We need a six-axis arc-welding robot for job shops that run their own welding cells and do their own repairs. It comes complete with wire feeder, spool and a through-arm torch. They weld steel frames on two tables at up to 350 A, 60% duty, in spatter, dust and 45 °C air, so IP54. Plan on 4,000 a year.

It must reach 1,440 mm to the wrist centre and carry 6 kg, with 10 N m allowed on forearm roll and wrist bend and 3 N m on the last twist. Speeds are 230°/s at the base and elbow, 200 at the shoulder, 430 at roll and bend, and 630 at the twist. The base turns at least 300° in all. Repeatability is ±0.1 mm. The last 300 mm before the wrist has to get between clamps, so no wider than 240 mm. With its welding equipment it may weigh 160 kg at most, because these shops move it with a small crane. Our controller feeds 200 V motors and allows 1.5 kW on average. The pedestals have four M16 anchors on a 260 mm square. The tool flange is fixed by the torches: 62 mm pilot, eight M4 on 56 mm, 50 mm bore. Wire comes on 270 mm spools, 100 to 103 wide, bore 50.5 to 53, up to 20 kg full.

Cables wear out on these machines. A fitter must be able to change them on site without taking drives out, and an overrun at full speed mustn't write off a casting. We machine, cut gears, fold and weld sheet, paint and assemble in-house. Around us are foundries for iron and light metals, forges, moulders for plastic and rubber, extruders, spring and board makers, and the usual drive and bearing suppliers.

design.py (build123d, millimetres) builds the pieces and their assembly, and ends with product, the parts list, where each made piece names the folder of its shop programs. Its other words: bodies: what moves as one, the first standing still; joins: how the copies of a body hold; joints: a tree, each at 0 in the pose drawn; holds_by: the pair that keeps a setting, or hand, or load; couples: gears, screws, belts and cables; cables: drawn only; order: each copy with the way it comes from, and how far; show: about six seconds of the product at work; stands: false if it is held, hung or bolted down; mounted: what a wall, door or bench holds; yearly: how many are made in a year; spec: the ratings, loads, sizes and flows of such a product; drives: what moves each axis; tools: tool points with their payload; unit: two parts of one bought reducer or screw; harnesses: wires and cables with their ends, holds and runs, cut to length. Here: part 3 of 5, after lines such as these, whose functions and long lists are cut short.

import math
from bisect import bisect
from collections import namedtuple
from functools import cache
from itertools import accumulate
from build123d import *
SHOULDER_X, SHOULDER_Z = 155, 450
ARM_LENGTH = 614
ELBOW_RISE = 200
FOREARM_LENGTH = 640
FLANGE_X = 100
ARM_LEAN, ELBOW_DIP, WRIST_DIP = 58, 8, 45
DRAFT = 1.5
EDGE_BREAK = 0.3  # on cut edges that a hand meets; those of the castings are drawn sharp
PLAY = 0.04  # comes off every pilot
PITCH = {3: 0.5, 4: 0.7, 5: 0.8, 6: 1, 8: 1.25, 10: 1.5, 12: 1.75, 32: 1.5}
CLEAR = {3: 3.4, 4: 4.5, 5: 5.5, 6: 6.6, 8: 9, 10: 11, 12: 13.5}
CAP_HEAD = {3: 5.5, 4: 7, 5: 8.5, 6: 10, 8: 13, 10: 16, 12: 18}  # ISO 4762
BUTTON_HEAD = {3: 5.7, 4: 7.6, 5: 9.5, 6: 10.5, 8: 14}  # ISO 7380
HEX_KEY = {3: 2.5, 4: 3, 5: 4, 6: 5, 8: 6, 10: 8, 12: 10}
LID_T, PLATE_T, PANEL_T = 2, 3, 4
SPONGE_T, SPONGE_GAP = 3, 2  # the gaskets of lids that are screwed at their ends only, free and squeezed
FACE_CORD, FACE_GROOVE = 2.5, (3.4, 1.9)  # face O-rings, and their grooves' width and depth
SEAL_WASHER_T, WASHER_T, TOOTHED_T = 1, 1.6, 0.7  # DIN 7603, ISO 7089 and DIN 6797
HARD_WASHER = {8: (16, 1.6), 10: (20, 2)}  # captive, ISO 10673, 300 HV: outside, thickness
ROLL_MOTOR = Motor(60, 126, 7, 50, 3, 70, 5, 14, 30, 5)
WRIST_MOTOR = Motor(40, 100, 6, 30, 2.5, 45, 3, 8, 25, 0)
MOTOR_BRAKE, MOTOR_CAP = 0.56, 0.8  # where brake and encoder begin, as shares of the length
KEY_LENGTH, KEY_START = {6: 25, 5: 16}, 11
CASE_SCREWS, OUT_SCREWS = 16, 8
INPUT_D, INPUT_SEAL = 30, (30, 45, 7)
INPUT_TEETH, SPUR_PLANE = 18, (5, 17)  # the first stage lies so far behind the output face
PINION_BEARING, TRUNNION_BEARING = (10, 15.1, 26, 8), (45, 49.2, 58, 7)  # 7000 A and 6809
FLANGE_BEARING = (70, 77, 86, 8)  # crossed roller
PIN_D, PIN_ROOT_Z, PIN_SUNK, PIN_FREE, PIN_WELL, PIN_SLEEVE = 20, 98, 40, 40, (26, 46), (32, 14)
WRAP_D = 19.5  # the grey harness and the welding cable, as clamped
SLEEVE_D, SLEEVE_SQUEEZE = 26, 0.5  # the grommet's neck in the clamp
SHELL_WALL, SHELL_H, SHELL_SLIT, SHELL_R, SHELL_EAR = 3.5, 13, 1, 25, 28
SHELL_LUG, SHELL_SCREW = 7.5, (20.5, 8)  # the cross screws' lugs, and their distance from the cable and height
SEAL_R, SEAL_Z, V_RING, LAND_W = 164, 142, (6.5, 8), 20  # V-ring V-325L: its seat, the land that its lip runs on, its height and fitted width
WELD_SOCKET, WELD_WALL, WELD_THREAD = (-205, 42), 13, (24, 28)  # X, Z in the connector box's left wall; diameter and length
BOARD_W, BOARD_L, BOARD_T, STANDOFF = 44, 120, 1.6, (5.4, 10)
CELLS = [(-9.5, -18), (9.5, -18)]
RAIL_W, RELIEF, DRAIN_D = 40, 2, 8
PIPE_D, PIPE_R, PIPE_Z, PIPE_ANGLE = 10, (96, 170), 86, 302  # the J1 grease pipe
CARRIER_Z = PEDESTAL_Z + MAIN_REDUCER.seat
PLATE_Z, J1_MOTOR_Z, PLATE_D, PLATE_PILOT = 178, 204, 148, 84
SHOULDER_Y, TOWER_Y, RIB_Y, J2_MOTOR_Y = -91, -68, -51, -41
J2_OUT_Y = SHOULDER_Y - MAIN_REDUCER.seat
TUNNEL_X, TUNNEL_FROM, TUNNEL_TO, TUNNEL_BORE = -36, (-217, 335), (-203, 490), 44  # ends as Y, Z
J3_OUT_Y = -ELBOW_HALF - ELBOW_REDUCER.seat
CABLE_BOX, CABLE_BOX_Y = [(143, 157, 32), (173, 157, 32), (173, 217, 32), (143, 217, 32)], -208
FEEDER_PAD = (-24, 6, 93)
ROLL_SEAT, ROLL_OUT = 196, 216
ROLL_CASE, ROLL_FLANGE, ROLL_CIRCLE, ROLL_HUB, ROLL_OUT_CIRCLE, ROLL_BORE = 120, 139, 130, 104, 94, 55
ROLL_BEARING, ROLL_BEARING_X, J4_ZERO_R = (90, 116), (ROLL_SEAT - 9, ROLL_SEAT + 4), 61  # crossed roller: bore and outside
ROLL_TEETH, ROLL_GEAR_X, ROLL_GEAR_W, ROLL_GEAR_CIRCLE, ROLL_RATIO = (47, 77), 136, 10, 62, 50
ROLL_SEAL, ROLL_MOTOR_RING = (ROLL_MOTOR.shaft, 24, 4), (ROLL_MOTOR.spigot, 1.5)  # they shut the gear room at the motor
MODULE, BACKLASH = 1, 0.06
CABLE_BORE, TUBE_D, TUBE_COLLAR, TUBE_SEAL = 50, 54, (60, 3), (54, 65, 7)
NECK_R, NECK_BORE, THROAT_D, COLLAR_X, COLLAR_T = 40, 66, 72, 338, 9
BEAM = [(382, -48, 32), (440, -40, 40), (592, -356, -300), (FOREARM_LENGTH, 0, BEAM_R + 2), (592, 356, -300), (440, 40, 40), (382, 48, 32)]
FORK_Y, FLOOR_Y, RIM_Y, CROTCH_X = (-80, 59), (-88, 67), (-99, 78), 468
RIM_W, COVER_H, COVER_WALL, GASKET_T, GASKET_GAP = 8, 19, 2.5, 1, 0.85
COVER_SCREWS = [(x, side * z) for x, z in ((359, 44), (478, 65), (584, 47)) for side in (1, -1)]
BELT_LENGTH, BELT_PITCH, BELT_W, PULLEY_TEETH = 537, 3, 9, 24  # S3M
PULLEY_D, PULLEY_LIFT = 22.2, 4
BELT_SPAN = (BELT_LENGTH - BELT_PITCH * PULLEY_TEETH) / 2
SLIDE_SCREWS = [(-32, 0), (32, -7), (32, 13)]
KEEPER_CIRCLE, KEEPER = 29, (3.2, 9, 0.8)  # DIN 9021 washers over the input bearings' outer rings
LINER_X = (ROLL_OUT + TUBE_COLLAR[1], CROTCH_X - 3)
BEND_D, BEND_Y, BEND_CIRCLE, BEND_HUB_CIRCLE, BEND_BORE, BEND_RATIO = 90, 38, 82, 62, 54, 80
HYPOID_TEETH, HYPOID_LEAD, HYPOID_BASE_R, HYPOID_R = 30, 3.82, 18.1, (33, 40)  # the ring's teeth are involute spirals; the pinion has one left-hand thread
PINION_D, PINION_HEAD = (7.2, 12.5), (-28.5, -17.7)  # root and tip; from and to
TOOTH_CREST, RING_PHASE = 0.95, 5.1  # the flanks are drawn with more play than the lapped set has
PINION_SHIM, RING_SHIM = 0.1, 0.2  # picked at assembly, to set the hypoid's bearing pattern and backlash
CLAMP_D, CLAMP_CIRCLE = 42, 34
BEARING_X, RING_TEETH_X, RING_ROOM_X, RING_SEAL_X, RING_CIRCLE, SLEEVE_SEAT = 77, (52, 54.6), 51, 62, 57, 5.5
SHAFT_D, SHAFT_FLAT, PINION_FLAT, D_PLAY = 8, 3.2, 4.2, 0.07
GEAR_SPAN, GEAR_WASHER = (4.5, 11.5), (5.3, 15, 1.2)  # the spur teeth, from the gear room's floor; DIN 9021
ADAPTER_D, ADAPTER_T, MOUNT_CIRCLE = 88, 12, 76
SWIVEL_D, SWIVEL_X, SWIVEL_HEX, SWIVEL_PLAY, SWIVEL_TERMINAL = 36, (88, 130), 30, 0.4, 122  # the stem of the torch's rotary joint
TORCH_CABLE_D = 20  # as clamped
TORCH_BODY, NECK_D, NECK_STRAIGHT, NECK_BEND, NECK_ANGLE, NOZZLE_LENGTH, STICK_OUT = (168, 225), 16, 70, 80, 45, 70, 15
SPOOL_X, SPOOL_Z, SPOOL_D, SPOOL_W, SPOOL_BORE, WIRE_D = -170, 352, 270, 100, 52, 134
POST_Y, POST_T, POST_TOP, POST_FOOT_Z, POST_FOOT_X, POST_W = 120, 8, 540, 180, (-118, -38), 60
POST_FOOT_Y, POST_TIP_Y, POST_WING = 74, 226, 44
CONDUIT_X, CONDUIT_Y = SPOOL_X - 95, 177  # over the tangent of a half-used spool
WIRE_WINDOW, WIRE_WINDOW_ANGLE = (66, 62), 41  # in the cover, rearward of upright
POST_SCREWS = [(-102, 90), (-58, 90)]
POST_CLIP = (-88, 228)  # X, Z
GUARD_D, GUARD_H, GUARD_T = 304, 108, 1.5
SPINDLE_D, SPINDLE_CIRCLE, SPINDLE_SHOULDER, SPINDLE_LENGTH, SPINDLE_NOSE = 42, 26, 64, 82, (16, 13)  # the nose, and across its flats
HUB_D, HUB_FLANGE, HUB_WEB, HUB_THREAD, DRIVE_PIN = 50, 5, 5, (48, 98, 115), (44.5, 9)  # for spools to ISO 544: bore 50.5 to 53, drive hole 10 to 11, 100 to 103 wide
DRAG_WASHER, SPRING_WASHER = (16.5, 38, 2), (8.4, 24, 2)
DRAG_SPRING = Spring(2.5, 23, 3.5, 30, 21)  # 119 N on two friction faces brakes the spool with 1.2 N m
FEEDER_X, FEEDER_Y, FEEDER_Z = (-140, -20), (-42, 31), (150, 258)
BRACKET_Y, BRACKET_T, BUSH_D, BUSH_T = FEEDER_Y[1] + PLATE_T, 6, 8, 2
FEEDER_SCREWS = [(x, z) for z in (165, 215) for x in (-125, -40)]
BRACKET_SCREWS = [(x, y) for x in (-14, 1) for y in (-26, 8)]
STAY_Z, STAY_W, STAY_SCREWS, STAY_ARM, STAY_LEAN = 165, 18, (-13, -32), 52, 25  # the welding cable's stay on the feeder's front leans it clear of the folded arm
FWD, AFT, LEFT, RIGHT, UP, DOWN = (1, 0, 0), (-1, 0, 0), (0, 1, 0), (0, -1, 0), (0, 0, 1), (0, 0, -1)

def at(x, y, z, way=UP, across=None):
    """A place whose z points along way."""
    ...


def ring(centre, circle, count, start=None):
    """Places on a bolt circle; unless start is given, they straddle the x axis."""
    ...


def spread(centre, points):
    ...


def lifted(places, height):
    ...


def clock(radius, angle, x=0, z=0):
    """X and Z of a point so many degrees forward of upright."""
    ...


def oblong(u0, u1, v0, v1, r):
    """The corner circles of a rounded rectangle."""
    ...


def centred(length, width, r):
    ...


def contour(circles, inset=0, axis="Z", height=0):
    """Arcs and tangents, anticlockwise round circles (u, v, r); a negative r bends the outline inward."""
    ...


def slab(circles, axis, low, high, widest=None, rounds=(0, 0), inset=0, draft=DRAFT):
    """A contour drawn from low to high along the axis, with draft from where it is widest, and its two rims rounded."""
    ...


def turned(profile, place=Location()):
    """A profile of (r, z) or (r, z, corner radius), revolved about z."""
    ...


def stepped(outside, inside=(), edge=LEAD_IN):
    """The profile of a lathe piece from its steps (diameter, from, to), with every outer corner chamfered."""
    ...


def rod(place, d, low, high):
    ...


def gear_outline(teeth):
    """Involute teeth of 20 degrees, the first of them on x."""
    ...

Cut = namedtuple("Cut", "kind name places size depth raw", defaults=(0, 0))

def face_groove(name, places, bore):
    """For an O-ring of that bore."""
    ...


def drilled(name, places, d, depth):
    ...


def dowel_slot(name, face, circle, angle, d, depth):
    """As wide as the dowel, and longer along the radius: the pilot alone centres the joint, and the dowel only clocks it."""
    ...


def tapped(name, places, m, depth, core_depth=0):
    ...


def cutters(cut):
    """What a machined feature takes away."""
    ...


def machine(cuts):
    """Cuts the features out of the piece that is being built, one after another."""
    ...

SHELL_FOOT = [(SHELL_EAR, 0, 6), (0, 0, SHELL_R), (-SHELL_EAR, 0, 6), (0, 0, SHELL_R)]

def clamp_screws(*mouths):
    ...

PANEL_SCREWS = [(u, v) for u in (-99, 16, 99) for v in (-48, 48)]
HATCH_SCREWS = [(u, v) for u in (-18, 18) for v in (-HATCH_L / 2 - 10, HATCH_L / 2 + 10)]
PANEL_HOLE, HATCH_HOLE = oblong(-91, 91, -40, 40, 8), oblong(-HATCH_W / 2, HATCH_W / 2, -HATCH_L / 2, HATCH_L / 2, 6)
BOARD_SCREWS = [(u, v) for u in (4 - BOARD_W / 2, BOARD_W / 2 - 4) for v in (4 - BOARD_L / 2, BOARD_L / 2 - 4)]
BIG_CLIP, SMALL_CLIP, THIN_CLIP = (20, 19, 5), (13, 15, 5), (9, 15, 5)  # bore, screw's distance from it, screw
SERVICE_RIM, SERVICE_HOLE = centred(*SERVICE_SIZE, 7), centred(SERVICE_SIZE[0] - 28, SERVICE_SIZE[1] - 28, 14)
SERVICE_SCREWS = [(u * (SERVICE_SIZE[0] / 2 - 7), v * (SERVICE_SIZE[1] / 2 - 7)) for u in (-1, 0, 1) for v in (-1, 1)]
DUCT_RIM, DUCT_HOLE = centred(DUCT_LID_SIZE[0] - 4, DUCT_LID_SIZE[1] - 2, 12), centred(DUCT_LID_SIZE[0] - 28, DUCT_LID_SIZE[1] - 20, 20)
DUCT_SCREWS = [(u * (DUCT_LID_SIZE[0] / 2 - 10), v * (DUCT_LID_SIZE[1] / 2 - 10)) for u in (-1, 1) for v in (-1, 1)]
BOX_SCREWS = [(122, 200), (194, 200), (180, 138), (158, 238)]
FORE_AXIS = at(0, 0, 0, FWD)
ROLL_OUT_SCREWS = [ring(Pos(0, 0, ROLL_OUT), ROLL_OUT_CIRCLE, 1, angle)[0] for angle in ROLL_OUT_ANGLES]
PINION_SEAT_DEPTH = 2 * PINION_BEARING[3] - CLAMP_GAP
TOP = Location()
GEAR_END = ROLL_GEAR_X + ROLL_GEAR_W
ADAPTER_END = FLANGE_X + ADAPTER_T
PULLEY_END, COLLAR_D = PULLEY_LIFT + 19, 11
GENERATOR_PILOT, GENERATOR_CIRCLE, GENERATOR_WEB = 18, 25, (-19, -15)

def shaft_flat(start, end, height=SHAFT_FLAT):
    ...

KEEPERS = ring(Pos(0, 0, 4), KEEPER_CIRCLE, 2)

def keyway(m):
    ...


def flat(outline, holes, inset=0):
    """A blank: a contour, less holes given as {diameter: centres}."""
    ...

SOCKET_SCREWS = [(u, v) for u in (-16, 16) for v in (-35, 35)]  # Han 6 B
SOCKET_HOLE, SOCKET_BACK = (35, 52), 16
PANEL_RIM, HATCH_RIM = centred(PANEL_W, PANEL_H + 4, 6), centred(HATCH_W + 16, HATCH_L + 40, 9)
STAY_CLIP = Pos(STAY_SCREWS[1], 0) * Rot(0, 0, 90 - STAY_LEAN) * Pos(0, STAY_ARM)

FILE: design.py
def make_bearing_clamp():
    with BuildPart() as clamp:
        screws = [tuple(place.position)[:2] for place in ring(TOP, CLAMP_CIRCLE, 4)]
        extrude(flat([(0, 0, CLAMP_D / 2)], {PINION_BEARING[2] - 4: [(0, 0)], CLEAR[3]: screws}), amount=LID_T)
    return clamp.part


def make_motor_slide():
    with BuildPart() as slide:
        screws = [tuple(place.position)[:2] for place in ring(TOP, WRIST_MOTOR.circle, 2, 45)]
        extrude(flat(centred(80, 41.5, 6), {WRIST_MOTOR.spigot + 0.2: [(0, 0)], CLEAR[3]: screws}), amount=LID_T)
        with BuildSketch():
            with Locations(*SLIDE_SCREWS):
                SlotCenterToCenter(4, CLEAR[4])  # to tension the belt
        extrude(amount=LID_T, mode=Mode.SUBTRACT)
    return slide.part


def make_belt_cover_gasket():
    with BuildPart() as gasket:
        with BuildSketch():
            make_face(contour(BEAM, 2.2).edges())
            make_face(contour(BEAM, RIM_W + 1).edges(), mode=Mode.SUBTRACT)
            with Locations(*COVER_SCREWS):
                Circle(6)
                Circle(CLEAR[4] / 2, mode=Mode.SUBTRACT)
        extrude(amount=GASKET_T)
    return gasket.part


def lid_gasket(rim, hole, m, screws, insets=(0, 0), thickness=GASKET_T):
    with BuildPart() as gasket:
        extrude(flat(rim, {CLEAR[m]: screws}, insets[0]), amount=thickness)
        extrude(flat(hole, {}, insets[1]), amount=thickness, mode=Mode.SUBTRACT)
    return gasket.part


def make_connector_plate_gasket():
    return lid_gasket(PANEL_RIM, PANEL_HOLE, 5, PANEL_SCREWS)


def make_battery_lid_gasket():
    return lid_gasket(HATCH_RIM, HATCH_HOLE, 4, HATCH_SCREWS, thickness=SPONGE_T)


def make_duct_lid_gasket():
    return lid_gasket(DUCT_RIM, DUCT_HOLE, 5, DUCT_SCREWS, thickness=SPONGE_T)


def make_service_cover_gasket():
    return lid_gasket(SERVICE_RIM, SERVICE_HOLE, 5, SERVICE_SCREWS)


def make_cable_box_gasket():
    return lid_gasket(CABLE_BOX, CABLE_BOX, 4, BOX_SCREWS, (3.5, 17))


def make_cable_liner():
    """Carries the J4 bore on through the forearm, and shuts motors and belts off from it."""
    with BuildPart() as liner:
        with BuildSketch(Plane.YZ.offset(LINER_X[0])):
            Circle(TUBE_D / 2)
            Circle(CABLE_BORE / 2, mode=Mode.SUBTRACT)
        extrude(amount=LINER_X[1] - LINER_X[0])
    return liner.part


def bend(corner, length, thickness, quadrant):
    """A square bend along X, its inner radius one thickness; corner is where its axis starts."""
    with BuildPart() as knee:
        with BuildSketch(Plane(corner, x_dir=LEFT, z_dir=FWD)):
            Circle(2 * thickness)
            Circle(thickness, mode=Mode.SUBTRACT)
            Rectangle(3 * thickness, 3 * thickness, rotation=quadrant, align=Align.MIN, mode=Mode.INTERSECT)
        extrude(amount=length)
    return knee.part


# The spool post's three flats, each in its own plane: the foot and the arm in X, Y and the upright in X, Z.
POST_LOW, POST_HIGH = POST_FOOT_Z + 2 * POST_T, POST_TOP - 2 * POST_T
POST_ARM_X = (SPOOL_X - POST_W / 2, SPOOL_X + POST_W / 2)
SPOOL_AXIS = at(SPOOL_X, POST_Y, SPOOL_Z, LEFT)
SPINDLE_SCREWS = ring(SPOOL_AXIS, SPINDLE_CIRCLE, 3, 0)


def tab(x, root, tip, holes):
    """A flange from its bend at root to its rounded tip."""
    with BuildSketch() as flange:
        with Locations((sum(x) / 2, (root + tip) / 2)):
            Rectangle(x[1] - x[0], abs(tip - root))
        fillet([v for v in flange.vertices() if abs(v.Y - tip) < 0.01], 8)
        for d, centres in holes.items():
            with Locations(*centres):
                Circle(d / 2, mode=Mode.SUBTRACT)
    return flange.sketch


def web(corners, rounded, holes):
    with BuildSketch() as upright:
        Polygon(*corners, align=None)
        fillet([upright.vertices().sort_by_distance((*corners[k], 0))[0] for k in rounded], 14)
        for d, centres in holes.items():
            with Locations(*centres):
                Circle(d / 2, mode=Mode.SUBTRACT)
    return upright.sketch


def spool_post_flats():
    (x0, x1), (x2, x3) = POST_FOOT_X, POST_ARM_X
    corners = [(x0, POST_LOW), (x1, POST_LOW), (x1, 240), (x3, SPOOL_Z + 20), (x3, POST_HIGH), (x2, POST_HIGH), (x2, SPOOL_Z - 30), (x0, 222)]
    wing = oblong(CONDUIT_X - POST_WING / 2, SPOOL_X, CONDUIT_Y - POST_WING / 2, CONDUIT_Y + POST_WING / 2, 12)
    return (
        tab(POST_FOOT_X, POST_Y - 2 * POST_T, POST_FOOT_Y, {CLEAR[10]: POST_SCREWS}),
        web(corners, (2, 3, 6, 7), {CLEAR[8]: [(p.position.X, p.position.Z) for p in SPINDLE_SCREWS], 5: [POST_CLIP]}),
        tab(POST_ARM_X, POST_Y + POST_T, POST_TIP_Y, {}) + flat(wing, {12.2: [(CONDUIT_X, CONDUIT_Y)]}),
    )


def make_spool_post():
    foot, upright, arm = spool_post_flats()
    with BuildPart() as post:
        extrude(Plane.XY.offset(POST_FOOT_Z) * foot, amount=POST_T, dir=UP)
        add(bend((POST_FOOT_X[0], POST_Y - 2 * POST_T, POST_LOW), POST_FOOT_X[1] - POST_FOOT_X[0], POST_T, -90))
        extrude(Plane.XZ.offset(-POST_Y) * upright, amount=POST_T, dir=RIGHT)
        add(bend((POST_ARM_X[0], POST_Y + POST_T, POST_HIGH), POST_W, POST_T, 90))
        extrude(Plane.XY.offset(POST_TOP) * arm, amount=POST_T, dir=DOWN)
        broad = [face for face in post.faces() if all(abs(edge.length - POST_T) > 0.01 for edge in face.edges())]  # every cut face has an edge across the sheet
        rims = [edge for face in broad for edge in face.outer_wire().edges()]
        chamfer([edge for edge in rims if rims.count(edge) == 1], EDGE_BREAK)
    return post.part


BRACKET_X, BRACKET_LOW = (FEEDER_PAD[0] - 38, FEEDER_PAD[0] + 14), FEEDER_PAD[2] + 2 * BRACKET_T

def feeder_bracket_flats():
    (x0, x1), rear = BRACKET_X, FEEDER_X[0]
    corners = [(x0, BRACKET_LOW), (x1, BRACKET_LOW), (x1, 116), (FEEDER_X[1], 124), (FEEDER_X[1], 230), (rear, 230), (rear, FEEDER_Z[0]), (x0, 122)]  # cut back behind the J4 motor
    screws = [(FEEDER_PAD[0] + x, FEEDER_PAD[1] + y) for x, y in BRACKET_SCREWS]
    return tab(BRACKET_X, BRACKET_Y - BRACKET_T, -32, {CLEAR[6]: screws}), web(corners, (3, 4, 5, 6, 7), {BUSH_D + 0.4: FEEDER_SCREWS})


def make_feeder_bracket():
    foot, upright = feeder_bracket_flats()
    with BuildPart() as bracket:
        extrude(Plane.XY.offset(FEEDER_PAD[2]) * foot, amount=BRACKET_T, dir=UP)
        add(bend((BRACKET_X[0], BRACKET_Y - BRACKET_T, BRACKET_LOW), BRACKET_X[1] - BRACKET_X[0], BRACKET_T, -90))
        extrude(Plane.XZ.offset(-BRACKET_Y) * upright, amount=BRACKET_T, dir=LEFT)
    return bracket.part


def make_feeder_insulator():
    with BuildPart() as insulator:
        extrude(flat(oblong(*FEEDER_X, FEEDER_Z[0], 234, 6), {CLEAR[6]: FEEDER_SCREWS}), amount=PLATE_T)
    return insulator.part


# ================================================================ harness clamp, drag spring, spool cover and battery board
SHELL_CROSS = [at(SHELL_LUG, side * SHELL_SCREW[0], SHELL_SCREW[1], FWD) for side in (1, -1)]
SHELL_CUTS = [
    drilled("foot screw", [Pos(SHELL_EAR, 0, SHELL_WALL)], CLEAR[4], SHELL_WALL + 1),
    drilled("cross screw", SHELL_CROSS[:1], CLEAR[4], SHELL_LUG),
    tapped("the other half's screw", SHELL_CROSS[1:], 4, SHELL_LUG + 1),
]


def clamp_shell():
    """One of two like halves. Two screws across the slit squeeze the grommet's neck onto the cable; the foot shuts the grommet in its bore."""
    with BuildPart() as shell:
        add(slab(SHELL_FOOT, "Z", 0, SHELL_WALL, draft=3))
        add(slab([(0, 0, SLEEVE_D / 2 + SHELL_WALL)], "Z", 0, SHELL_H))
        add(slab(centred(2 * SHELL_LUG, 2 * SHELL_R + 1, 2), "Z", 0, SHELL_H))
        add(slab([(0, 0, SLEEVE_D / 2)], "Z", 0, SHELL_H, draft=-DRAFT), mode=Mode.SUBTRACT)
        add(slab(oblong(SHELL_SLIT / 2, 50, -50, 50, 2), "Z", 0, SHELL_H), mode=Mode.INTERSECT)
    return shell.part


def make_harness_clamp():
    with BuildPart() as clamp:
        add(clamp_shell())
        machine(SHELL_CUTS)
    return clamp.part


def make_drag_spring():
    with BuildPart() as spring:
        extrude(flat([(0, 0, DRAG_SPRING.outer / 2)], {DRAG_SPRING.outer - 2 * DRAG_SPRING.wire: [(0, 0)]}), amount=DRAG_SPRING.fitted)
    return spring.part


GUARD_CUTS = [
    drilled("spacing washers", ring(at(0, 0, 0, DOWN), SPINDLE_CIRCLE, 3, -WIRE_WINDOW_ANGLE), 16.5, 4),  # the spindle is clamped through steel
    Cut("pocket", "wire window", [at(0, 12 - GUARD_D / 2, CONDUIT_Y - POST_Y, RIGHT)], WIRE_WINDOW, 13),
]


def guard_form(inset, height=GUARD_H):
    return slab([(0, 0, GUARD_D / 2)], "Z", inset, height, height, rounds=(14 - inset, 0), inset=inset - (height - GUARD_H) * math.tan(math.radians(3)), draft=3)


def make_spool_cover():
    with BuildPart() as cover:
        add(guard_form(0))
        add(guard_form(GUARD_T), mode=Mode.SUBTRACT)
        machine(GUARD_CUTS)
    return cover.part


def make_battery_board():
    with BuildPart() as board:
        with BuildSketch():
            Rectangle(BOARD_W, BOARD_L)
            with Locations(*BOARD_SCREWS):
                Circle(1.6, mode=Mode.SUBTRACT)
            with Locations(*CELLS), Locations((6, 23.2), (-6, -23.2)):
                Circle(1.3, mode=Mode.SUBTRACT)  # the cell holders' pegs
        extrude(amount=BOARD_T)
    return board.part


# ================================================================ standard parts
def tube(outside, inside=(), edge=0):
    return turned(stepped(outside, inside, edge))


def hexagon(across, low, high):
    with BuildPart() as prism:
        with BuildSketch(Plane.XY.offset(low)):
            RegularPolygon(across / 2, 6, major_radius=False)
        extrude(amount=high - low)
    return prism.part


def built(*bodies, less=()):
    """A bought piece's outside: its bodies, less its holes."""
    with BuildPart() as piece:
        for body in bodies:
            add(body)
        for hole in less:
            add(hole, mode=Mode.SUBTRACT)
    return piece.part


def holes(places, d, depth):
    return [rod(place, d, -depth, 0) for place in places]


def threads(places, m, depth, male=False):
    return [{"male": male, "d": m, "pitch": PITCH[m], "from": tuple(p.position), "to": tuple((p * Pos(0, 0, -depth)).position)} for p in places]


def make_cap_screw(m, length):
    return built(tube([(m, -length, 0), (CAP_HEAD[m], 0, m)], edge=m / 12), less=[hexagon(HEX_KEY[m], m / 2, m)])


def make_button_screw(m, length):
    r, h = BUTTON_HEAD[m] / 2, 0.55 * m
    return built(turned([(0, -length), (m / 2, -length), (m / 2, 0), (r, 0), (r, 0.2 * h), (0.8 * r, 0.7 * h), (0.45 * r, h), (0, h)]), less=[hexagon(0.62 * m, 0.3 * h, h)])


def make_end_screw():
    return built(tube([(4, -8, 0), (10, 0, 2.25)], edge=0.4), less=[Solid.make_box(12, 1.2, 2, Plane((-6, -0.6, 1.15)))])


def make_standoff():
    d, length = STANDOFF
    return built(tube([(d, -length, 0)], edge=0.2), less=[rod(TOP, 3, -5.5, 0)])


def make_insulating_bush():
    return built(tube([(BUSH_D, 0.5 - BRACKET_T, 0), (14, 0, BUSH_T)], [(6.2, 0.5 - BRACKET_T, BUSH_T)]))


PIPE_LENGTH = PIPE_R[1] - PIPE_R[0]


def make_grease_pipe():
    body = tube([(6, -7, 2), (PIPE_D, 2, PIPE_LENGTH)], [(3, -7, PIPE_LENGTH - 8), (6, PIPE_LENGTH - 8, PIPE_LENGTH)], 0.3)
    return built(body, less=[[Solid.make_box(2, PIPE_D, 3, Plane((x, -PIPE_D / 2, PIPE_LENGTH - 3))) for x in (-6.5, 4.5)]])


def make_set_screw(m, length):
    return built(rod(TOP, m, -length, 0), less=[hexagon(m / 2, -m / 2, 0)])


def make_dowel(d, length):
    return built(tube([(d, 0, length)], edge=d / 10))


def make_nut():
    return built(hexagon(10, 0, 5.2), less=[rod(TOP, 6, 0, 6)])


def make_toothed_washer(m):
    return built(make_washer(m + 0.4, m + 5, TOOTHED_T), less=[holes(ring(Pos(0, 0, 1), m + 5, 12), 1.2, 2)])


def make_washer_screw(m, length):
    outside, thickness = HARD_WASHER[m]
    return built(make_cap_screw(m, length), rod(TOP, outside, -thickness, 0))


def make_earth_screw():  # its washer's teeth are left off
    return built(make_button_screw(5, 8), rod(TOP, 10, -TOOTHED_T, 0))


def make_inner_ring(bore, split, outside, width):
    return built(tube([(split, 0, width)], [(bore, 0, width)]))


def make_outer_ring(bore, split, outside, width):
    return built(tube([(outside, 0, width)], [(split + 0.4, 0, width)]))


def make_lip_seal(shaft, outside, width):
    r, rim = shaft / 2, outside / 2 + 0.1  # DIN 3760: oversize in its seat
    return built(turned([(r + 1, 0), (rim, 0), (rim, -width), (rim - 1.5, -width), (rim - 1.5, -1.5), (r + 2.5, -1.5), (r + 2, 1 - width), (r + 0.6, 1 - width), (r - 0.2, 2 - width)]))


def make_o_ring(bore, cord):
    with BuildPart() as o_ring:
        Torus((bore + cord) / 2, cord / 2)
    return o_ring.part


def key_solid(m):
    floor, middle = m.shaft / 2 - m.key / 2 - 0.5, KEY_START + KEY_LENGTH[m.key] / 2
    with BuildPart() as key:
        with BuildSketch(Plane((floor, 0, middle), x_dir=UP, z_dir=FWD)):
            SlotOverall(KEY_LENGTH[m.key], m.key)
        extrude(amount=m.key)
    return key.part


def make_grease_nipple():
    return built(turned([(0, -5.5), (3, -5.5), (3, 3), (2, 5), (3.2, 7.5, 1.5), (1.5, 9.5), (0, 9.5)]), hexagon(7, 0, 3))


def make_lock_nut():  # ISO 7040 M8
    return built(hexagon(13, 0, 6.8), rod(TOP, 12, 6.8, 9.2), less=[rod(TOP, 8, 0, 10)])


def make_stud(m, length):
    return built(tube([(m, -length, 0)], edge=0.6))


def make_stop_sleeve():
    outside, length = PIN_SLEEVE
    return built(tube([(outside, -length, 0)], [(PIN_D - 0.8, -length, 0)], 0.5))


def pad_floor(s):
    return s.high - s.screw + 1


def make_stop_pad(s):
    back, half = s.screw + 2, (s.outer - s.inner) / 2
    return built(slab(oblong(back - s.pad, back, -half, half, 2), "Z", 0, s.high, draft=0), less=[rod(TOP, CLEAR[s.screw], 0, s.high), rod(TOP, BUTTON_HEAD[s.screw] + 0.5, pad_floor(s), s.high)])


def make_v_ring():
    height, width = V_RING
    return built(turned([(SEAL_R + r, z) for r, z in ((-0.6, -width), (height - 2, -width), (height, -3.6), (1.5, -3.6), (height, -0.6), (height - 0.3, 0.2), (-0.6, -3))]))


def make_drain_filter():
    return built(tube([(DRAIN_D + 0.6, -8, 0)], edge=0.5))


def make_blanking_plug(hole):
    return built(tube([(hole + 0.5, -6, 0), (hole + 3, 0, 1.5)], edge=0.5))


def make_clip(bore, offset, m):
    """A rubber-lined P-clip; the cable runs along y."""
    eye = at(offset, 0, bore / 2 + 2, LEFT)
    return built(rod(eye, bore + 4, -6, 6), slab(oblong(-6, offset, -6, 6, 3), "Z", 0, 1.6, draft=0), less=[rod(eye, bore, -7, 7), rod(TOP, CLEAR[m], 0, 2)])


def make_grommet(hole, bore, length, tight=0.3):
    """It is so much a side tight in its hole."""
    r = hole / 2 + tight
    return built(turned([(bore / 2, -length, 1.5), (r, -length, 1), (r, 0), (hole / 2 + 3, 0), (hole / 2 + 3, 3, 1.5), (bore / 2, 3, 2.5)]))


def make_harness_grommet():
    """A plug for the bore, a neck for the clamp, and a bead with a bell mouth."""
    bore, plug, neck = WRAP_D / 2, TUNNEL_BORE / 2 + 1, SLEEVE_D / 2 + SLEEVE_SQUEEZE
    return built(turned([(bore, -8, 3), (plug, -8, 1.5), (plug, 0), (neck, 0), (neck, SHELL_H), (neck + 2.5, SHELL_H), (neck + 2.5, SHELL_H + 4, 1.5), (bore, SHELL_H + 4, 4)]))


def make_terminal_boot():
    """Pushed over a welding terminal, which ends at z = 0."""
    r, bore = WELD_THREAD[0] / 2, WRAP_D / 2
    return built(turned([(r - 0.7, -7), (r + 2.5, -7), (r + 2.5, 14, 4), (bore + 2, 26), (bore, 26), (r, 14), (r - 0.7, 0)]))


GLAND_THREAD, GLAND_H = (32, 10), 26


def make_cable_gland():
    d, length = GLAND_THREAD
    body = tube([(d, -length, 12), (d + 2, 12, GLAND_H)], edge=1)
    return built(body, hexagon(36, 0, 5), hexagon(36, 10, 20), less=[rod(TOP, TORCH_CABLE_D, 0, GLAND_H), rod(TOP, d - 7, -length, 10)])


def make_throat_grommet():
    return built(make_grommet(THROAT_D, CABLE_BORE, 10, 1), less=[rod(TOP, TUBE_D - 0.8, -10, LINER_X[1] - CROTCH_X)])


# ================================================================ servo motors: the shaft stands out along z from the face
def motor_stations(m):
    """Where the brake begins, where the encoder begins, and the bearings' outside and width."""
    return -round(MOTOR_BRAKE * m.length), -round(MOTOR_CAP * m.length), 2.4 * m.shaft, m.flange - 1


def motor_sockets(m):
    """The mouths of the power socket and the encoder socket."""
    brake, cap = motor_stations(m)[:2]
    if m is WRIST_MOTOR:
        return at(0, 8, -m.length - 6, DOWN), at(0, -8, -m.length - 6, DOWN)
    turn = Rot(0, 0, 90 * (m is ROLL_MOTOR))
    return turn * at(m.square / 2 + 10, 0, (brake + cap) / 2, FWD), at(0, 0.4 * m.square + 8, (cap - m.length) / 2, LEFT)


def motor_frame(m, low, high):
    """The square frame, fluted at the corners for the screws."""
    half, notch = m.square / 2, m.circle / 2 * math.sqrt(0.5) - CAP_HEAD[m.screw] / 2 - 2
    with BuildPart() as frame:
        with BuildSketch(Plane.XY.offset(low)):
            Rectangle(m.square, m.square)
            with GridLocations(2 * half, 2 * half, 2, 2):
                RectangleRounded(2 * (half - notch), 2 * (half - notch), CAP_HEAD[m.screw] / 2 + 1, mode=Mode.SUBTRACT)
        extrude(amount=high - low)
        chamfer(frame.faces().sort_by(Axis.Z)[0].edges(), m.square / 80)
    return frame.part


def make_motor_frame(m):
    brake, _, bearing, width = motor_stations(m)
    flange = slab(centred(m.square, m.square, m.square / 12), "Z", -m.flange, 0, draft=0)
    screws = holes(ring(TOP, m.circle, 4), m.screw if m is WRIST_MOTOR else CLEAR[m.screw], m.flange)
    rooms = [rod(TOP, 0.86 * m.square, brake, -m.flange), rod(TOP, bearing, -m.flange, -1), rod(TOP, ROLL_SEAL[1] if m is ROLL_MOTOR else m.shaft + 1, -1, m.spigot_h)]
    return built(flange, motor_frame(m, brake, -m.flange), rod(TOP, m.spigot - PLAY, 0, m.spigot_h), less=[screws, *rooms])


def make_motor_stator(m):
    low, high, head = motor_stations(m)[0] + 1, -m.flange - 1, m.square / 9
    return built(tube([(0.78 * m.square, low, low + head), (0.86 * m.square, low + head, high - head), (0.78 * m.square, high - head, high)], [(0.5 * m.square + 1, low, high)], 1.5))


def make_motor_bearing(m):
    bearing, width = motor_stations(m)[2:]
    return built(tube([(bearing, -width, 0)], [(m.shaft + 0.06, -width, 0)], 0.4))


def screw_heads(places, d):
    """Socket heads of a bought unit's own screws."""
    head = built(tube([(d, -1, 0.6 * d)], edge=0.4), less=[hexagon(d / 2, 0.2 * d, d)])
    return [place * head for place in places]


def make_motor_brake(m):
    brake, cap, bearing, width = motor_stations(m)
    tie_screws = ring(Pos(0, 0, cap) * FLIP, 1.02 * m.square, 4, 27)
    fittings = [] if m is WRIST_MOTOR else [rod(motor_sockets(m)[0], 18, -11, 0), *screw_heads(tie_screws, m.square / 14)]
    rooms = [rod(TOP, bearing, brake - width, brake), rod(TOP, 0.66 * m.square, brake - width - 7, brake - width - 3), rod(TOP, m.shaft + 1, cap, brake)]
    return built(motor_frame(m, cap, brake), *fittings, less=rooms)


def make_motor_encoder(m):
    """The cap, fluted for its four screws."""
    cap, r = motor_stations(m)[1], 0.41 * m.square
    hood = turned([(0, -m.length), (r - 2, -m.length, m.square / 10), (r, cap - 4), (r + m.square / 30, cap - 4), (r + m.square / 30, cap), (0, cap)])
    if m is WRIST_MOTOR:
        fittings = [place * slab(centred(12, 9, 1), "Z", -8, 0, draft=0) for place in motor_sockets(m)]
    else:
        screws = ring(Pos(0, 0, cap - 4) * FLIP, 1.88 * r, 4)
        hood = hood.cut(*[rod(place, m.square / 8, 0, m.length) for place in screws])
        fittings = [rod(motor_sockets(m)[1], 13, -12, 0), *screw_heads(screws, m.square / 14)]
    return built(hood, *fittings, less=[rod(TOP, 1.3 * r, cap - 12, cap)])


def make_motor_rotor(m):
    brake, cap, _, width = motor_stations(m)
    head = m.square / 9 + 1
    discs = [rod(TOP, 0.5 * m.square, brake + head, -m.flange - head), rod(TOP, 0.62 * m.square, brake - width - 6.8, brake - width - 3.2), rod(TOP, 0.45 * m.square, cap - 8, cap - 6)]
    drive = [key_solid(m)] if m.key else cutters(shaft_flat(PULLEY_LIFT, m.shaft_len))
    centre = [rod(TOP, 6, m.shaft_len - 16, m.shaft_len)] if m.key == 6 else []
    return built(tube([(m.shaft, cap - 9, m.shaft_len)], edge=0.5), *discs, less=drive + centre)


# ================================================================ reducers
def o_ring_of(r):
    """Bore and cord of the O-ring on a cycloidal reducer's case, and its place along the case."""
    return r.case - 5, 3, r.seat + 8


def main_bearing_spans(r):
    return (r.case_from + 6, r.case_from + 16), (r.case_to - 11, r.case_to - 1)


def make_cycloid_case(r):
    bore, cord, z = o_ring_of(r)
    body = tube([(r.case - PLAY, r.case_from, r.flange_from), (r.flange, r.flange_from, r.seat), (r.case - PLAY, r.seat, r.case_to)], [(r.carrier + 2, r.case_from, r.case_to)], 0.5)
    groove = tube([(r.case + 1, z - 2, z + 2)], [(bore, z - 2, z + 2)])
    return built(body, less=[groove, holes(ring(Pos(0, 0, r.seat), r.circle, CASE_SCREWS), CLEAR[r.screw], r.seat - r.flange_from)])


def make_cycloid_bearing(r):
    return built(tube([(r.carrier + 2, 0, 10)], [(r.carrier - 9.9, 0, 10)], 0.5))


def carrier_screws(r):
    return ring(at(0, 0, 0, DOWN), r.out_circle, OUT_SCREWS)


def make_cycloid_carrier(r):
    """With the cranks, their spur gears and both discs inside it"""
    d, waist = r.carrier - PLAY, r.carrier - 10
    (a, b), (c, e) = [(low - 0.1, high + 0.1) for low, high in main_bearing_spans(r)]
    body = tube([(d, 0, a), (waist, a, b), (d + 1, b, c), (waist, c, e), (d, e, r.length)], [(INPUT_D + 2, 0, SPUR_PLANE[0]), (MODULE * (INPUT_TEETH + 2) + 0.4, *SPUR_PLANE), (INPUT_D + 2, SPUR_PLANE[1], r.length)], 0.5)
    return built(body, less=[holes(carrier_screws(r), r.out_screw, 22), holes(ring(at(0, 0, 0, DOWN), r.out_circle, 1, 0), r.dowel, 10), cutters(face_groove("O-ring", [at(0, 0, 0, DOWN)], r.face_ring))])


# From each motor's face to the far side of its reducer's spur gears: J1 is driven from the output side, J2 and J3 from behind.
INPUT_REACH = {"J1": J1_MOTOR_Z - CARRIER_Z + SPUR_PLANE[1], "J2": J2_MOTOR_Y - J2_OUT_Y - SPUR_PLANE[0], "J3": -J3_OUT_Y - SPUR_PLANE[0]}


def make_input_gear(m, reach):
    end, root = m.shaft_len, reach + SPUR_PLANE[0] - SPUR_PLANE[1] - 2
    pinion = Solid.extrude(Pos(0, 0, root) * gear_outline(INPUT_TEETH), (0, 0, reach - root))
    return built(tube([(INPUT_D, m.spigot_h + 1, root)], edge=0.5), pinion, less=[rod(TOP, m.shaft, 0, end), rod(TOP, CLEAR[6], end, reach), Solid.extrude(keyway(m).face(), (0, 0, end - 2))])


ROLL_RING, ROLL_RING_X, TUBE_RING = (ROLL_CASE - 5, 3), ROLL_SEAT - 22, (TUBE_D, 2)


def make_roll_case():
    low, high = ROLL_BEARING_X
    body = tube([(ROLL_CASE - PLAY, ROLL_SEAT - 40, ROLL_SEAT), (ROLL_FLANGE, ROLL_SEAT, ROLL_SEAT + 10)], [(72.1, ROLL_SEAT - 40, ROLL_SEAT - 28), (82, ROLL_SEAT - 28, ROLL_SEAT - 16), (ROLL_HUB + 0.1, ROLL_SEAT - 16, low), (ROLL_BEARING[1], low, high), (ROLL_HUB + 0.1, high, ROLL_SEAT + 10)], 0.5)
    groove = tube([(ROLL_CASE + 1, ROLL_RING_X - 2, ROLL_RING_X + 2)], [(ROLL_RING[0], ROLL_RING_X - 2, ROLL_RING_X + 2)])
    return built(body, less=[groove, holes(ring(Pos(0, 0, ROLL_SEAT + 10), ROLL_CIRCLE, 12), CLEAR[4], 10), holes([Pos(0, -J4_ZERO_R, ROLL_SEAT + 10)], 4, 5)])


def make_roll_bearing():
    return built(tube([(ROLL_BEARING[1], *ROLL_BEARING_X)], [(ROLL_BEARING[0], *ROLL_BEARING_X)], 0.5))


ROLL_GEAR_SCREWS = ring(at(0, 0, GEAR_END - 2, DOWN), ROLL_GEAR_CIRCLE, 6)


def make_roll_output():
    low, high = ROLL_BEARING_X[0] - 0.1, ROLL_BEARING_X[1] + 0.1
    body = tube([(ROLL_HUB - PLAY, ROLL_SEAT - 15.9, low), (ROLL_BEARING[0] - 0.1, low, high), (ROLL_HUB - PLAY, high, ROLL_OUT)], [(ROLL_BORE, ROLL_SEAT - 15.9, ROLL_OUT)], 0.5)
    slot = dowel_slot("forearm dowel's slot", Pos(0, 0, ROLL_OUT), ROLL_OUT_CIRCLE, 90, 4, 6)
    return built(body, less=[holes(ROLL_OUT_SCREWS, 5, 12), cutters(slot), rod(TOP, TUBE_D + 3.2, ROLL_OUT - 2.8, ROLL_OUT)])


def make_roll_generator():
    body = tube([(68 - PLAY, GEAR_END - 2, GEAR_END + 4), (72, GEAR_END + 4, ROLL_SEAT - 27.9), (81, ROLL_SEAT - 27.9, ROLL_SEAT - 16.1)], [(ROLL_BORE, GEAR_END - 2, ROLL_SEAT - 16.1)], 0.5)
    return built(body, less=[holes(ROLL_GEAR_SCREWS, 3, 10)])


BEND_HUB_SCREWS = ring(Pos(0, 0, 19), BEND_HUB_CIRCLE, 12)


def make_bend_flexspline():
    screws = ring(Pos(0, 0, 17), BEND_CIRCLE, 12)
    return built(tube([(BEND_D - PLAY, 0, 17)], [(40, 0, 3), (70.1, 3, 7), (75.1, 7, 13), (70.1, 13, 17)], 0.5), less=[holes(screws, CLEAR[3], 17), holes(screws, 6, 3.5)])


def make_bend_spline():
    return built(tube([(70, 3.1, 7.1), (75, 7.1, 12.9), (70, 12.9, 19)], [(BEND_BORE, 3.1, 19)], 0.5), less=[holes(BEND_HUB_SCREWS, 3, 8)])


def make_bend_generator():
    low, high = (z + FLOOR_Y[1] - BEND_Y for z in GENERATOR_WEB)
    return built(tube([(BEND_BORE - 1, 3.6, high)], [(34, 3.6, low), (GENERATOR_PILOT, low, high)], 0.5), less=[holes(ring(Pos(0, 0, high), GENERATOR_CIRCLE, 4), CLEAR[3], high - low)])


PINION_END = Pos(0, 0, GEAR_SPAN[1] - 0.5)  # short of the gear's face, so that the end screw clamps the gear and preloads the bearings
FLANK = math.tan(math.radians(20))


def make_hypoid_pinion():
    (root, tip), (low, high), shoulder = (d / 2 for d in PINION_D), PINION_HEAD, -PINION_SEAT_DEPTH - PINION_SHIM
    crest = 180 * TOOTH_CREST / HYPOID_LEAD
    foot = crest + 360 * FLANK * (tip - root) / HYPOID_LEAD
    with BuildSketch(Plane.XY.offset(low)) as thread:
        with BuildLine():
            for side in (1, -1):
                Spline([clock(tip + (root - tip) * k / 6, side * (crest + (foot - crest) * k / 6)) for k in range(7)])
            ThreePointArc([clock(tip, angle) for angle in (-crest, 0, crest)])
            ThreePointArc([clock(root, angle) for angle in (foot, 180, -foot)])
        make_face()
    head = Solid.extrude_linear_with_rotation(thread.sketch.face(), (0, 0, low), (0, 0, high - low), -360 * (high - low) / HYPOID_LEAD)
    shank = tube([(13, high, shoulder), (PINION_BEARING[0], shoulder, PINION_END.position.Z)], edge=0.2)
    return built(shank, head, less=[cutters(shaft_flat(-0.3, GEAR_SPAN[1], PINION_FLAT)), holes([PINION_END], 5, 11)])


RING_SCREWS = ring(at(0, 0, BEARING_X - 11, DOWN), RING_CIRCLE, 8, 0)


def spiral_tooth(z, thickness):
    """A ring gear tooth's outline at one height."""
    def flank(side, r):
        roll = math.sqrt((r / HYPOID_BASE_R) ** 2 - 1)
        return (*clock(r, math.degrees(math.atan(roll) - roll + side * thickness / 2 / HYPOID_BASE_R)), z)

    radii = HYPOID_R[0], sum(HYPOID_R) / 2, HYPOID_R[1] - 0.4
    return Wire([Edge.make_three_point_arc(*(flank(side, r) for r in radii)) for side in (1, -1)] + [Edge.make_line(flank(1, r), flank(-1, r)) for r in radii[::2]])


def make_hypoid_ring():
    (tip, root), back, floor = RING_TEETH_X, BEARING_X - RING_SHIM, BEARING_X - 2.5
    web = RING_SCREWS[0].position.Z
    bores = [(TUBE_SEAL[1], root, RING_SEAL_X), (63.5, RING_SEAL_X, web), (CABLE_BORE, web, floor), (FLANGE_BEARING[0] + PLAY, floor, back)]
    body = tube([(2 * HYPOID_R[1], root, BEARING_X - 1), (76, BEARING_X - 1, back)], bores, 0.3)
    tooth = Solid.make_loft([spiral_tooth(tip, TOOTH_CREST), spiral_tooth(root, TOOTH_CREST + 2 * FLANK * (root - tip))], ruled=True)
    return built(body, [place * tooth for place in ring(TOP, 0, HYPOID_TEETH, RING_PHASE)], less=[holes(RING_SCREWS, CLEAR[3], 12)])


PULLEY_SET_SCREW = at(8, 0, PULLEY_LIFT + 4, FWD)


def make_pulley():  # in one with the spacer ring under its hub
    z = PULLEY_LIFT
    body = tube([(COLLAR_D, z, z + 1.5), (16, z + 1.5, z + 7), (26, z + 7, z + 8), (PULLEY_D, z + 8, z + 18), (26, z + 18, z + 19)], [(SHAFT_D + 0.02, z, z + 19)])
    grooves = [rod(place, 1.9, z + 8, z + 18) for place in ring(TOP, PULLEY_D - 0.4, PULLEY_TEETH)]
    return built(body, less=[grooves, holes([PULLEY_SET_SCREW], 3, 5)])


def make_belt():
    """From the motor's pulley at the origin, along x."""
    wheels, r = [(0, 0, PULLEY_D / 2), (BELT_SPAN, 0, PULLEY_D / 2)], PULLEY_D / 2
    with BuildPart() as belt:
        with BuildSketch(Plane.XY.offset(PULLEY_LIFT + 8.5)):
            make_face(contour(wheels, -1).edges())
            make_face(contour(wheels, -0.02).edges(), mode=Mode.SUBTRACT)
            with Locations((BELT_SPAN / 2, 0)), GridLocations(BELT_PITCH, 2 * r, int(BELT_SPAN / BELT_PITCH) - 4, 2):
                Circle(0.9)
        extrude(amount=BELT_W)
    return belt.part


# ================================================================ sockets
def make_harness_socket(columns, rows, pin):
    flange = slab(centred(43, 80, 4), "Z", 0, 4, draft=0)
    hood = slab(centred(43, 60, 4), "Z", 4, 28, rounds=(0, 1), draft=1)
    insert = slab(centred(34, 44, 2), "Z", -SOCKET_BACK, 0, draft=0)
    lever = slab(oblong(-24, 24, -4, 41, 4), "Z", 16, 22, draft=0).cut(slab(oblong(-21.5, 21.5, 4, 39.5, 2), "Z", 15, 23, draft=0))
    pins = [rod(place, pin, 12, 22) for place in GridLocations(24 / columns, 36 / rows, columns, rows)]
    return built(built(flange, hood, insert, lever, less=[slab(centred(34, 50, 2), "Z", 12, 29, draft=0), holes(spread(Pos(0, 0, 4), SOCKET_SCREWS), CLEAR[4], 4)]), pins)


def make_bulkhead(thread, head, height, back, bore):
    """A panel fitting: its head outside, its thread through the panel."""
    return built(tube([(thread, -back, 0), (head, 0, 4), (head - 4, 4, height)], [(bore, -back, height)], 0.5))


def make_welding_socket():
    d, length = WELD_THREAD
    return built(make_bulkhead(d, 34, 16, length, 13), rod(TOP, 14, -length, -10))


def make_conduit_coupling():
    return built(make_bulkhead(12, 26, 30, 13, 3), less=[turned([(0, -13), (4, -13), (1.5, -5), (0, -5)])])


def make_panel_nut(thread):
    return built(hexagon(thread + 5, 0, 4), less=[rod(TOP, thread, 0, 4)])


def fine_thread(d, low, high, male, pitch=1):
    return [{"male": male, "d": d, "pitch": pitch, "from": (0, 0, high), "to": (0, 0, low)}]


# ================================================================ welding equipment
DRIVE_PIN_FOOT = ring(Pos(0, 0, HUB_FLANGE), 2 * DRIVE_PIN[0], 1, 22.5)[0]
# From the spindle's shoulder outward: drag washer, the hub's web, drag washer, keyed washer, spring, washer, lock nut.
DRAG_STACK = list(accumulate([SPINDLE_SHOULDER, DRAG_WASHER[2], HUB_WEB, DRAG_WASHER[2], PLATE_T, DRAG_SPRING.fitted, SPRING_WASHER[2]]))


def make_spool_hub():
    d, low, high = HUB_THREAD
    bores = [(SPINDLE_D + 0.4, 1, DRAG_STACK[1]), (SPINDLE_NOSE[0] + 1, *DRAG_STACK[1:3]), (DRAG_WASHER[1] + 2, DRAG_STACK[2], high)]
    return built(tube([(104, 1, HUB_FLANGE), (HUB_D, HUB_FLANGE, low), (d, low, high)], bores, 0.5), DRIVE_PIN_FOOT * tube([(DRIVE_PIN[1], -2, 12)], edge=1))


def make_hub_nut():
    return built(tube([(76, 0, 7)], [(HUB_THREAD[0], 0, 7)], 0.5), less=[holes(ring(Pos(0, 0, 7), 82, 12), 12, 7)])


def make_spool():
    z = HUB_FLANGE
    body = tube([(SPOOL_D, z, z + 5), (WIRE_D - 16, z + 5, z + SPOOL_W - 5), (SPOOL_D, z + SPOOL_W - 5, z + SPOOL_W)], [(SPOOL_BORE, z, z + SPOOL_W)], 1)
    pocket = [(52, 0, 12), (112, -27, 10), (112, 27, 10)]
    return built(body, less=[[Rot(0, 0, 45 * k) * slab(pocket, "Z", low, low + 3, draft=0) for k in range(8) for low in (z, z + SPOOL_W - 3)], rod(DRIVE_PIN_FOOT, DRIVE_PIN[1] + 1, 0, 15)])


def make_wire_pack():
    span = HUB_FLANGE + 5, HUB_FLANGE + SPOOL_W - 5
    return built(tube([(WIRE_D, *span)], [(WIRE_D - 16, *span)]))


def make_washer(bore, outside, thickness):
    return built(tube([(outside, 0, thickness)], [(bore, 0, thickness)]))


FEEDER_HOLES = [at(x, FEEDER_Y[1], z, LEFT) for x, z in FEEDER_SCREWS]
FEEDER_OUTLET, FEEDER_INLET = at(FEEDER_X[1] + 10, 0, ELBOW_RISE, FWD), at(FEEDER_X[0] - 20, 0, ELBOW_RISE, AFT)
FEEDER_GLAND, STAY = FEEDER_OUTLET * Pos(0, 0, 24), at(FEEDER_X[1], 0, STAY_Z, FWD)
STAY_HOLES = spread(STAY, [(y, 0) for y in STAY_SCREWS])
FEEDER_PORTS = {
    "weld": STAY * STAY_CLIP * at(BIG_CLIP[1], 9 - STAY_ARM, PANEL_T + BIG_CLIP[0] / 2 + 2, LEFT),  # in line with its clip
    "gas": at(FEEDER_X[1] + 10, -30, 226, FWD),
    "control": at(FEEDER_X[1] + 6, -8, 244, FWD),
}


def make_feeder():
    case = slab(oblong(*FEEDER_X, *FEEDER_Z, 8), "Y", *FEEDER_Y, rounds=(4, 1), draft=0)
    gearbox = at(FEEDER_X[1] - 41, FEEDER_Y[0] + 1, 219, RIGHT)
    motor = [gearbox * tube([(68, 0, 16), (56, 16, 62), (58, 62, 72)], edge=2), *screw_heads(ring(gearbox * Pos(0, 0, 72), 42, 2), 6)]
    side = at(FEEDER_X[0] + 24, FEEDER_Y[0], sum(FEEDER_Z) / 2, RIGHT)
    door = [side * slab(centred(34, 92, 5), "Z", -1, 2, rounds=(0, 1), draft=0), side * tube([(14, 1, 9)], edge=1.5), *screw_heads(spread(side, [(0, -38, 2), (0, 38, 2)]), 7)]
    knobs = [at(FEEDER_X[0] + x, 0, FEEDER_Z[1] - 1) * tube([(8, 0, 10), (20, 10, 28)], edge=2) for x in (35, 85)]  # they press the two pairs of rolls
    ports = [rod(place, d, -18, 0) for place, d in zip(FEEDER_PORTS.values(), (WELD_THREAD[0], 10, 14))]
    gas_way = [rod(FEEDER_PORTS["gas"], 4, -24, 0), rod(at(FEEDER_X[1] - 12, 0, ELBOW_RISE, (0, -30, 26)), 4, 0, 40), rod(FEEDER_OUTLET, 5, -24, 0)]
    bores = [holes(FEEDER_HOLES, 6, 12), holes(STAY_HOLES, 5, 10), rod(FEEDER_OUTLET, 2, -160, 0), rod(FEEDER_OUTLET, GLAND_THREAD[0], 0, 30)]
    return built(case, *motor, *door, knobs, ports, rod(FEEDER_GLAND, 40, -35, 0), rod(FEEDER_INLET, 14, -21, 0), less=bores + gas_way)


NECK_END = Pos(0, -NECK_BEND, TORCH_BODY[1] + NECK_STRAIGHT) * Rot(NECK_ANGLE, 0, 0) * Pos(0, NECK_BEND, 25)


def make_torch_mount():
    z = ADAPTER_END
    bores = [(SWIVEL_D + 0.1, z - 3, SWIVEL_X[1] + 0.1), (6, SWIVEL_X[1] + 0.1, TORCH_BODY[0])]
    body = tube([(42 - 0.1, z - 3, z), (ADAPTER_D, z, z + 8), (64, z + 8, TORCH_BODY[0] - 12), (58, TORCH_BODY[0] - 12, TORCH_BODY[0])], bores, 1)
    return built(body, less=[holes(ring(Pos(0, 0, z + 8), MOUNT_CIRCLE, 4), CLEAR[5], 8)])

def make_torch_swivel():
    """The cable is clamped in this insulating stem; the torch turns round it on its own bearings, gas seal and slip rings."""
    low, high = SWIVEL_X
    bore = TORCH_CABLE_D / 2
    room = turned([(0, low), (bore + 3, low), (bore, low + 3), (bore, FLANGE_X), (14, FLANGE_X + 4), (14, SWIVEL_TERMINAL), (3, SWIVEL_TERMINAL), (3, high), (0, high)])
    return built(hexagon(SWIVEL_HEX, low, FLANGE_X), rod(TOP, SWIVEL_D, FLANGE_X, high), less=[room])


def make_torch_body():
    low, high = TORCH_BODY
    return built(turned([(3, low), (26, low), (24, low + 26, 6), (17, low + 36), (20, low + 38, 1), (20, high - 4, 2), (11, high), (3, high)]))


def make_torch_neck():
    start = TORCH_BODY[1]
    bent, end = (tuple((NECK_END * Pos(0, 0, z)).position)[1:] for z in (-25, 0))
    with BuildPart() as neck:
        with BuildLine(Plane.YZ):
            Line((0, start), (0, start + NECK_STRAIGHT))
            RadiusArc((0, start + NECK_STRAIGHT), bent, -NECK_BEND)
            Line(bent, end)
        with BuildSketch(Plane.XY.offset(start)):
            Circle(NECK_D / 2)
            Circle(3, mode=Mode.SUBTRACT)
        sweep()
    return neck.part


def make_nozzle():
    return built(turned([(3, 0), (11, 0, 1), (11, NOZZLE_LENGTH - 22, 20), (8, NOZZLE_LENGTH), (6.5, NOZZLE_LENGTH), (9, NOZZLE_LENGTH - 22), (9, 12), (3, 12)]))


def make_contact_tip():  # in one with its holder and the wire that stands out of it
    body = turned([(3, 12), (6, 12), (6, 36), (3.5, 40), (3.5, NOZZLE_LENGTH - 8), (2, NOZZLE_LENGTH), (0.6, NOZZLE_LENGTH), (0.6, NOZZLE_LENGTH + STICK_OUT), (0, NOZZLE_LENGTH + STICK_OUT), (0, 32), (3, 32)])
    return built(body, less=[rod(at(0, 0, 26, FWD), 2.5, -7, 7)])


# ================================================================ where everything sits
BASE = Rot(0, 0, -90)
ARM = BASE * Pos(SHOULDER_X, 0, SHOULDER_Z) * Rot(0, -ARM_LEAN, 0)
ELBOW = ARM * Pos(0, 0, ARM_LENGTH) * Rot(0, ELBOW_DIP, 0)
FOREARM = ELBOW * Pos(0, 0, ELBOW_RISE)
WRIST = FOREARM * Pos(FOREARM_LENGTH, 0, 0) * Rot(0, WRIST_DIP, 0)
TOOL = WRIST * FORE_AXIS
FLIP = Rot(180, 0, 0)
IN_GROOVE, ON_GASKET, ON_SPONGE = Pos(0, 0, FACE_CORD / 2 - FACE_GROOVE[1]), Pos(0, 0, GASKET_GAP), Pos(0, 0, SPONGE_GAP)

PLACES, BODIES, WHERE, JOINS = {}, {}, {}, []


def fit(piece, body, *places, frame=TOP, into=None, by="press"):
    """Gives copies of a piece their places on a body, and returns their names."""
    copies = []
    for place in places:
        PLACES.setdefault(piece, []).append(frame * place)
        copies.append(f"{piece}-{len(PLACES[piece])}")
        WHERE[copies[-1]] = frame * place
        if into:
            JOINS.append([copies[-1], into, by])
    BODIES.setdefault(body, []).extend(copies)
    return copies


def spot(place, *point):
    return [round(v, 3) for v in (place * Pos(*point or (0, 0, 0))).position]


def way(place, direction=UP):
    return [round(v, 6) for v in (place * Pos(*direction)).position - place.position]


def put(copies, travel=40, side=1):
    """A step of assembly: the copies come in along their own z, from above (1) or below (-1)."""
    return {"put": copies, "from": way(WHERE[copies[0]], (0, 0, side)), "travel": travel}


def unit(name, steps, direction, travel):
    """What is built on the bench and then mounted as one."""
    return [{"group": name, "steps": steps}, {"put": ["@" + name], "from": direction, "travel": travel}]


def screws(size, body, frame, places, lift=0, head="Cap", travel=0):
    return put(fit(f"{head} screw M{size}", body, *lifted(places, lift), frame=frame), travel or int(size.partition("x")[2]) + 4)


def side_screws(size, body, frame, places, lift=0):
    """Screws round a neck: each is brought in from the side."""
    step = screws(size, body, frame, places, lift)
    return [{"put": [copy], "path": [way(frame, (0, 0, step["travel"])), way(frame, (3 * place.position.X, 3 * place.position.Y, 0))]} for copy, place in zip(step["put"], places)]


def sealed(size, body, frame, place, head="Cap"):
    """A screw on a copper washer, where it shuts a grease room."""
    return [put(fit("Sealing washer M" + size.partition("x")[0], body, place, frame=frame), 10), screws(size, body, frame, [place], SEAL_WASHER_T, head)]


def motor(kind, m, body, rotor, place):
    copies = [copy for part in ("frame", "stator", "brake", "encoder") for copy in fit(f"{kind} motor {part}", body, place)]
    copies += fit(f"{kind} motor bearing", body, Pos(0, 0, -1), Pos(0, 0, motor_stations(m)[0]), frame=place)
    if m is ROLL_MOTOR:
        copies += fit("Roll motor seal", body, place * Pos(0, 0, -1) * FLIP)
    return put(copies + fit(f"{kind} motor rotor", rotor, place), side=-1)


def main_motor(joint, kind, m, body, face):
    """A motor with its key and input gear, and the four screws that hold it on face."""
    place, rotor = face * FLIP, joint + " rotor"
    steps = [
        motor(kind, m, body, rotor, place),
        {"put": fit("Key 6x25", rotor, place), "from": way(place, FWD), "travel": 12},
        put(fit(joint + " input gear", rotor, place), 50),
        *sealed(f"6x{(INPUT_REACH[joint] - m.shaft_len + 16) // 5 * 5}", rotor, place, Pos(0, 0, INPUT_REACH[joint])),
    ]
    return [*unit(joint + " motor", steps, way(face), 90), screws({8: "8x25", 6: "6x20"}[m.screw], body, face, ring(TOP, m.circle, 4), m.flange, travel=2 * m.length)]


def cycloid(joint, kind, r, case_body, carrier_body, face, turn):
    """A reducer with its O-rings and dowel, and the screws that hold its case on face."""
    place = face * Pos(0, 0, r.seat) * FLIP
    output = place * Rot(0, 0, turn)
    parts = fit(f"{kind} reducer case", case_body, place) + fit(f"{kind} reducer carrier", carrier_body, output)
    parts += fit(f"{kind} reducer bearing", case_body, *[Pos(0, 0, low) for low, _ in main_bearing_spans(r)], frame=place)
    steps = [
        put(parts),
        put(fit(f"{kind} reducer O-ring", case_body, place * Pos(0, 0, o_ring_of(r)[2])), 25),
        put(fit(f"{kind} face O-ring", carrier_body, output * FLIP * IN_GROOVE), 10),
        put(fit(f"Dowel {r.dowel}x18", carrier_body, output * Pos(r.out_circle / 2, 0, -8), into=parts[1]), 15, -1),
    ]
    return [*unit(joint + " reducer", steps, way(face), 60), screws({6: "6x35", 5: "5x30"}[r.screw], case_body, face, ring(TOP, r.circle, CASE_SCREWS), r.seat - r.flange_from)]


def bearing(kind, housing_body, shaft_body, place, housing, side=1):
    """Both rings of a sealed bearing; the outer one is pressed into the housing, if one is named."""
    return put(fit(f"{kind} outer ring", housing_body, place, into=housing) + fit(f"{kind} inner ring", shaft_body, place), 16, side)


def keepers(frame):
    return [put(fit("Keeper washer", "forearm", *KEEPERS, frame=frame), 10), screws("3x6", "forearm", frame, KEEPERS, KEEPER[2])]


def clip(piece, size, body, frame, places):
    return [step for place in places for step in (put(fit(piece, body, place, frame=frame), 20), screws(size, body, frame, [place], 1.6))]


def washered(m, length, body, frame, places):
    """Screws on hardened washers, where their full preload bears on a casting."""
    return screws(f"{m}x{length}", body, frame, places, HARD_WASHER[m][1], "Washer")


def earth_points(body, frame, places):
    """A screw with a captive toothed washer for each lug of a bonding strap."""
    return [put(fit("Earth screw", body, place, frame=frame), 12) for place in lifted(places, TOOTHED_T)]


def buffers(joint, s, length, body, frame, places):
    """Stop pads; their screws only keep them against their blocks."""
    return [put(fit(joint + " stop pad", body, *places, frame=frame), 25), screws(f"{s.screw}x{length}", body, frame, places, pad_floor(s), "Button")]


def harness_clamp(name, body, mouth, casting):
    """Grommet and clamp are closed on the cable at its mark, then screwed to the mouth."""
    halves, grommet = ring(mouth, 0, 2, 0), fit("Harness grommet", body, mouth, into=casting)
    lean = (SHELL_SCREW[1] - CAP_HEAD[4] / 2) * math.tan(math.radians(DRAFT))
    steps = [put(grommet), *[{"put": fit("Harness clamp", body, half), "from": way(half, FWD), "travel": 30} for half in halves]]
    steps += [screws("4x16", body, half, SHELL_CROSS[:1], -lean) for half in halves]
    return [*unit(name + " clamp", steps, way(mouth), 15), screws("4x12", body, TOP, clamp_screws(mouth).places, SHELL_WALL)]


def in_connector_box(copies):
    """Brought in through the box's open end, and pushed onto the welding socket."""
    return {"put": copies, "path": [way(BASE, (0, -30, 0)), way(BASE, (-130, 0, 10))]}


def pulley(body, place):
    return [put(fit("Pulley", body, place), 25), put(fit("Set screw M3x4", body, place * PULLEY_SET_SCREW * Pos(0, 0, SHAFT_FLAT - 4)), 8)]
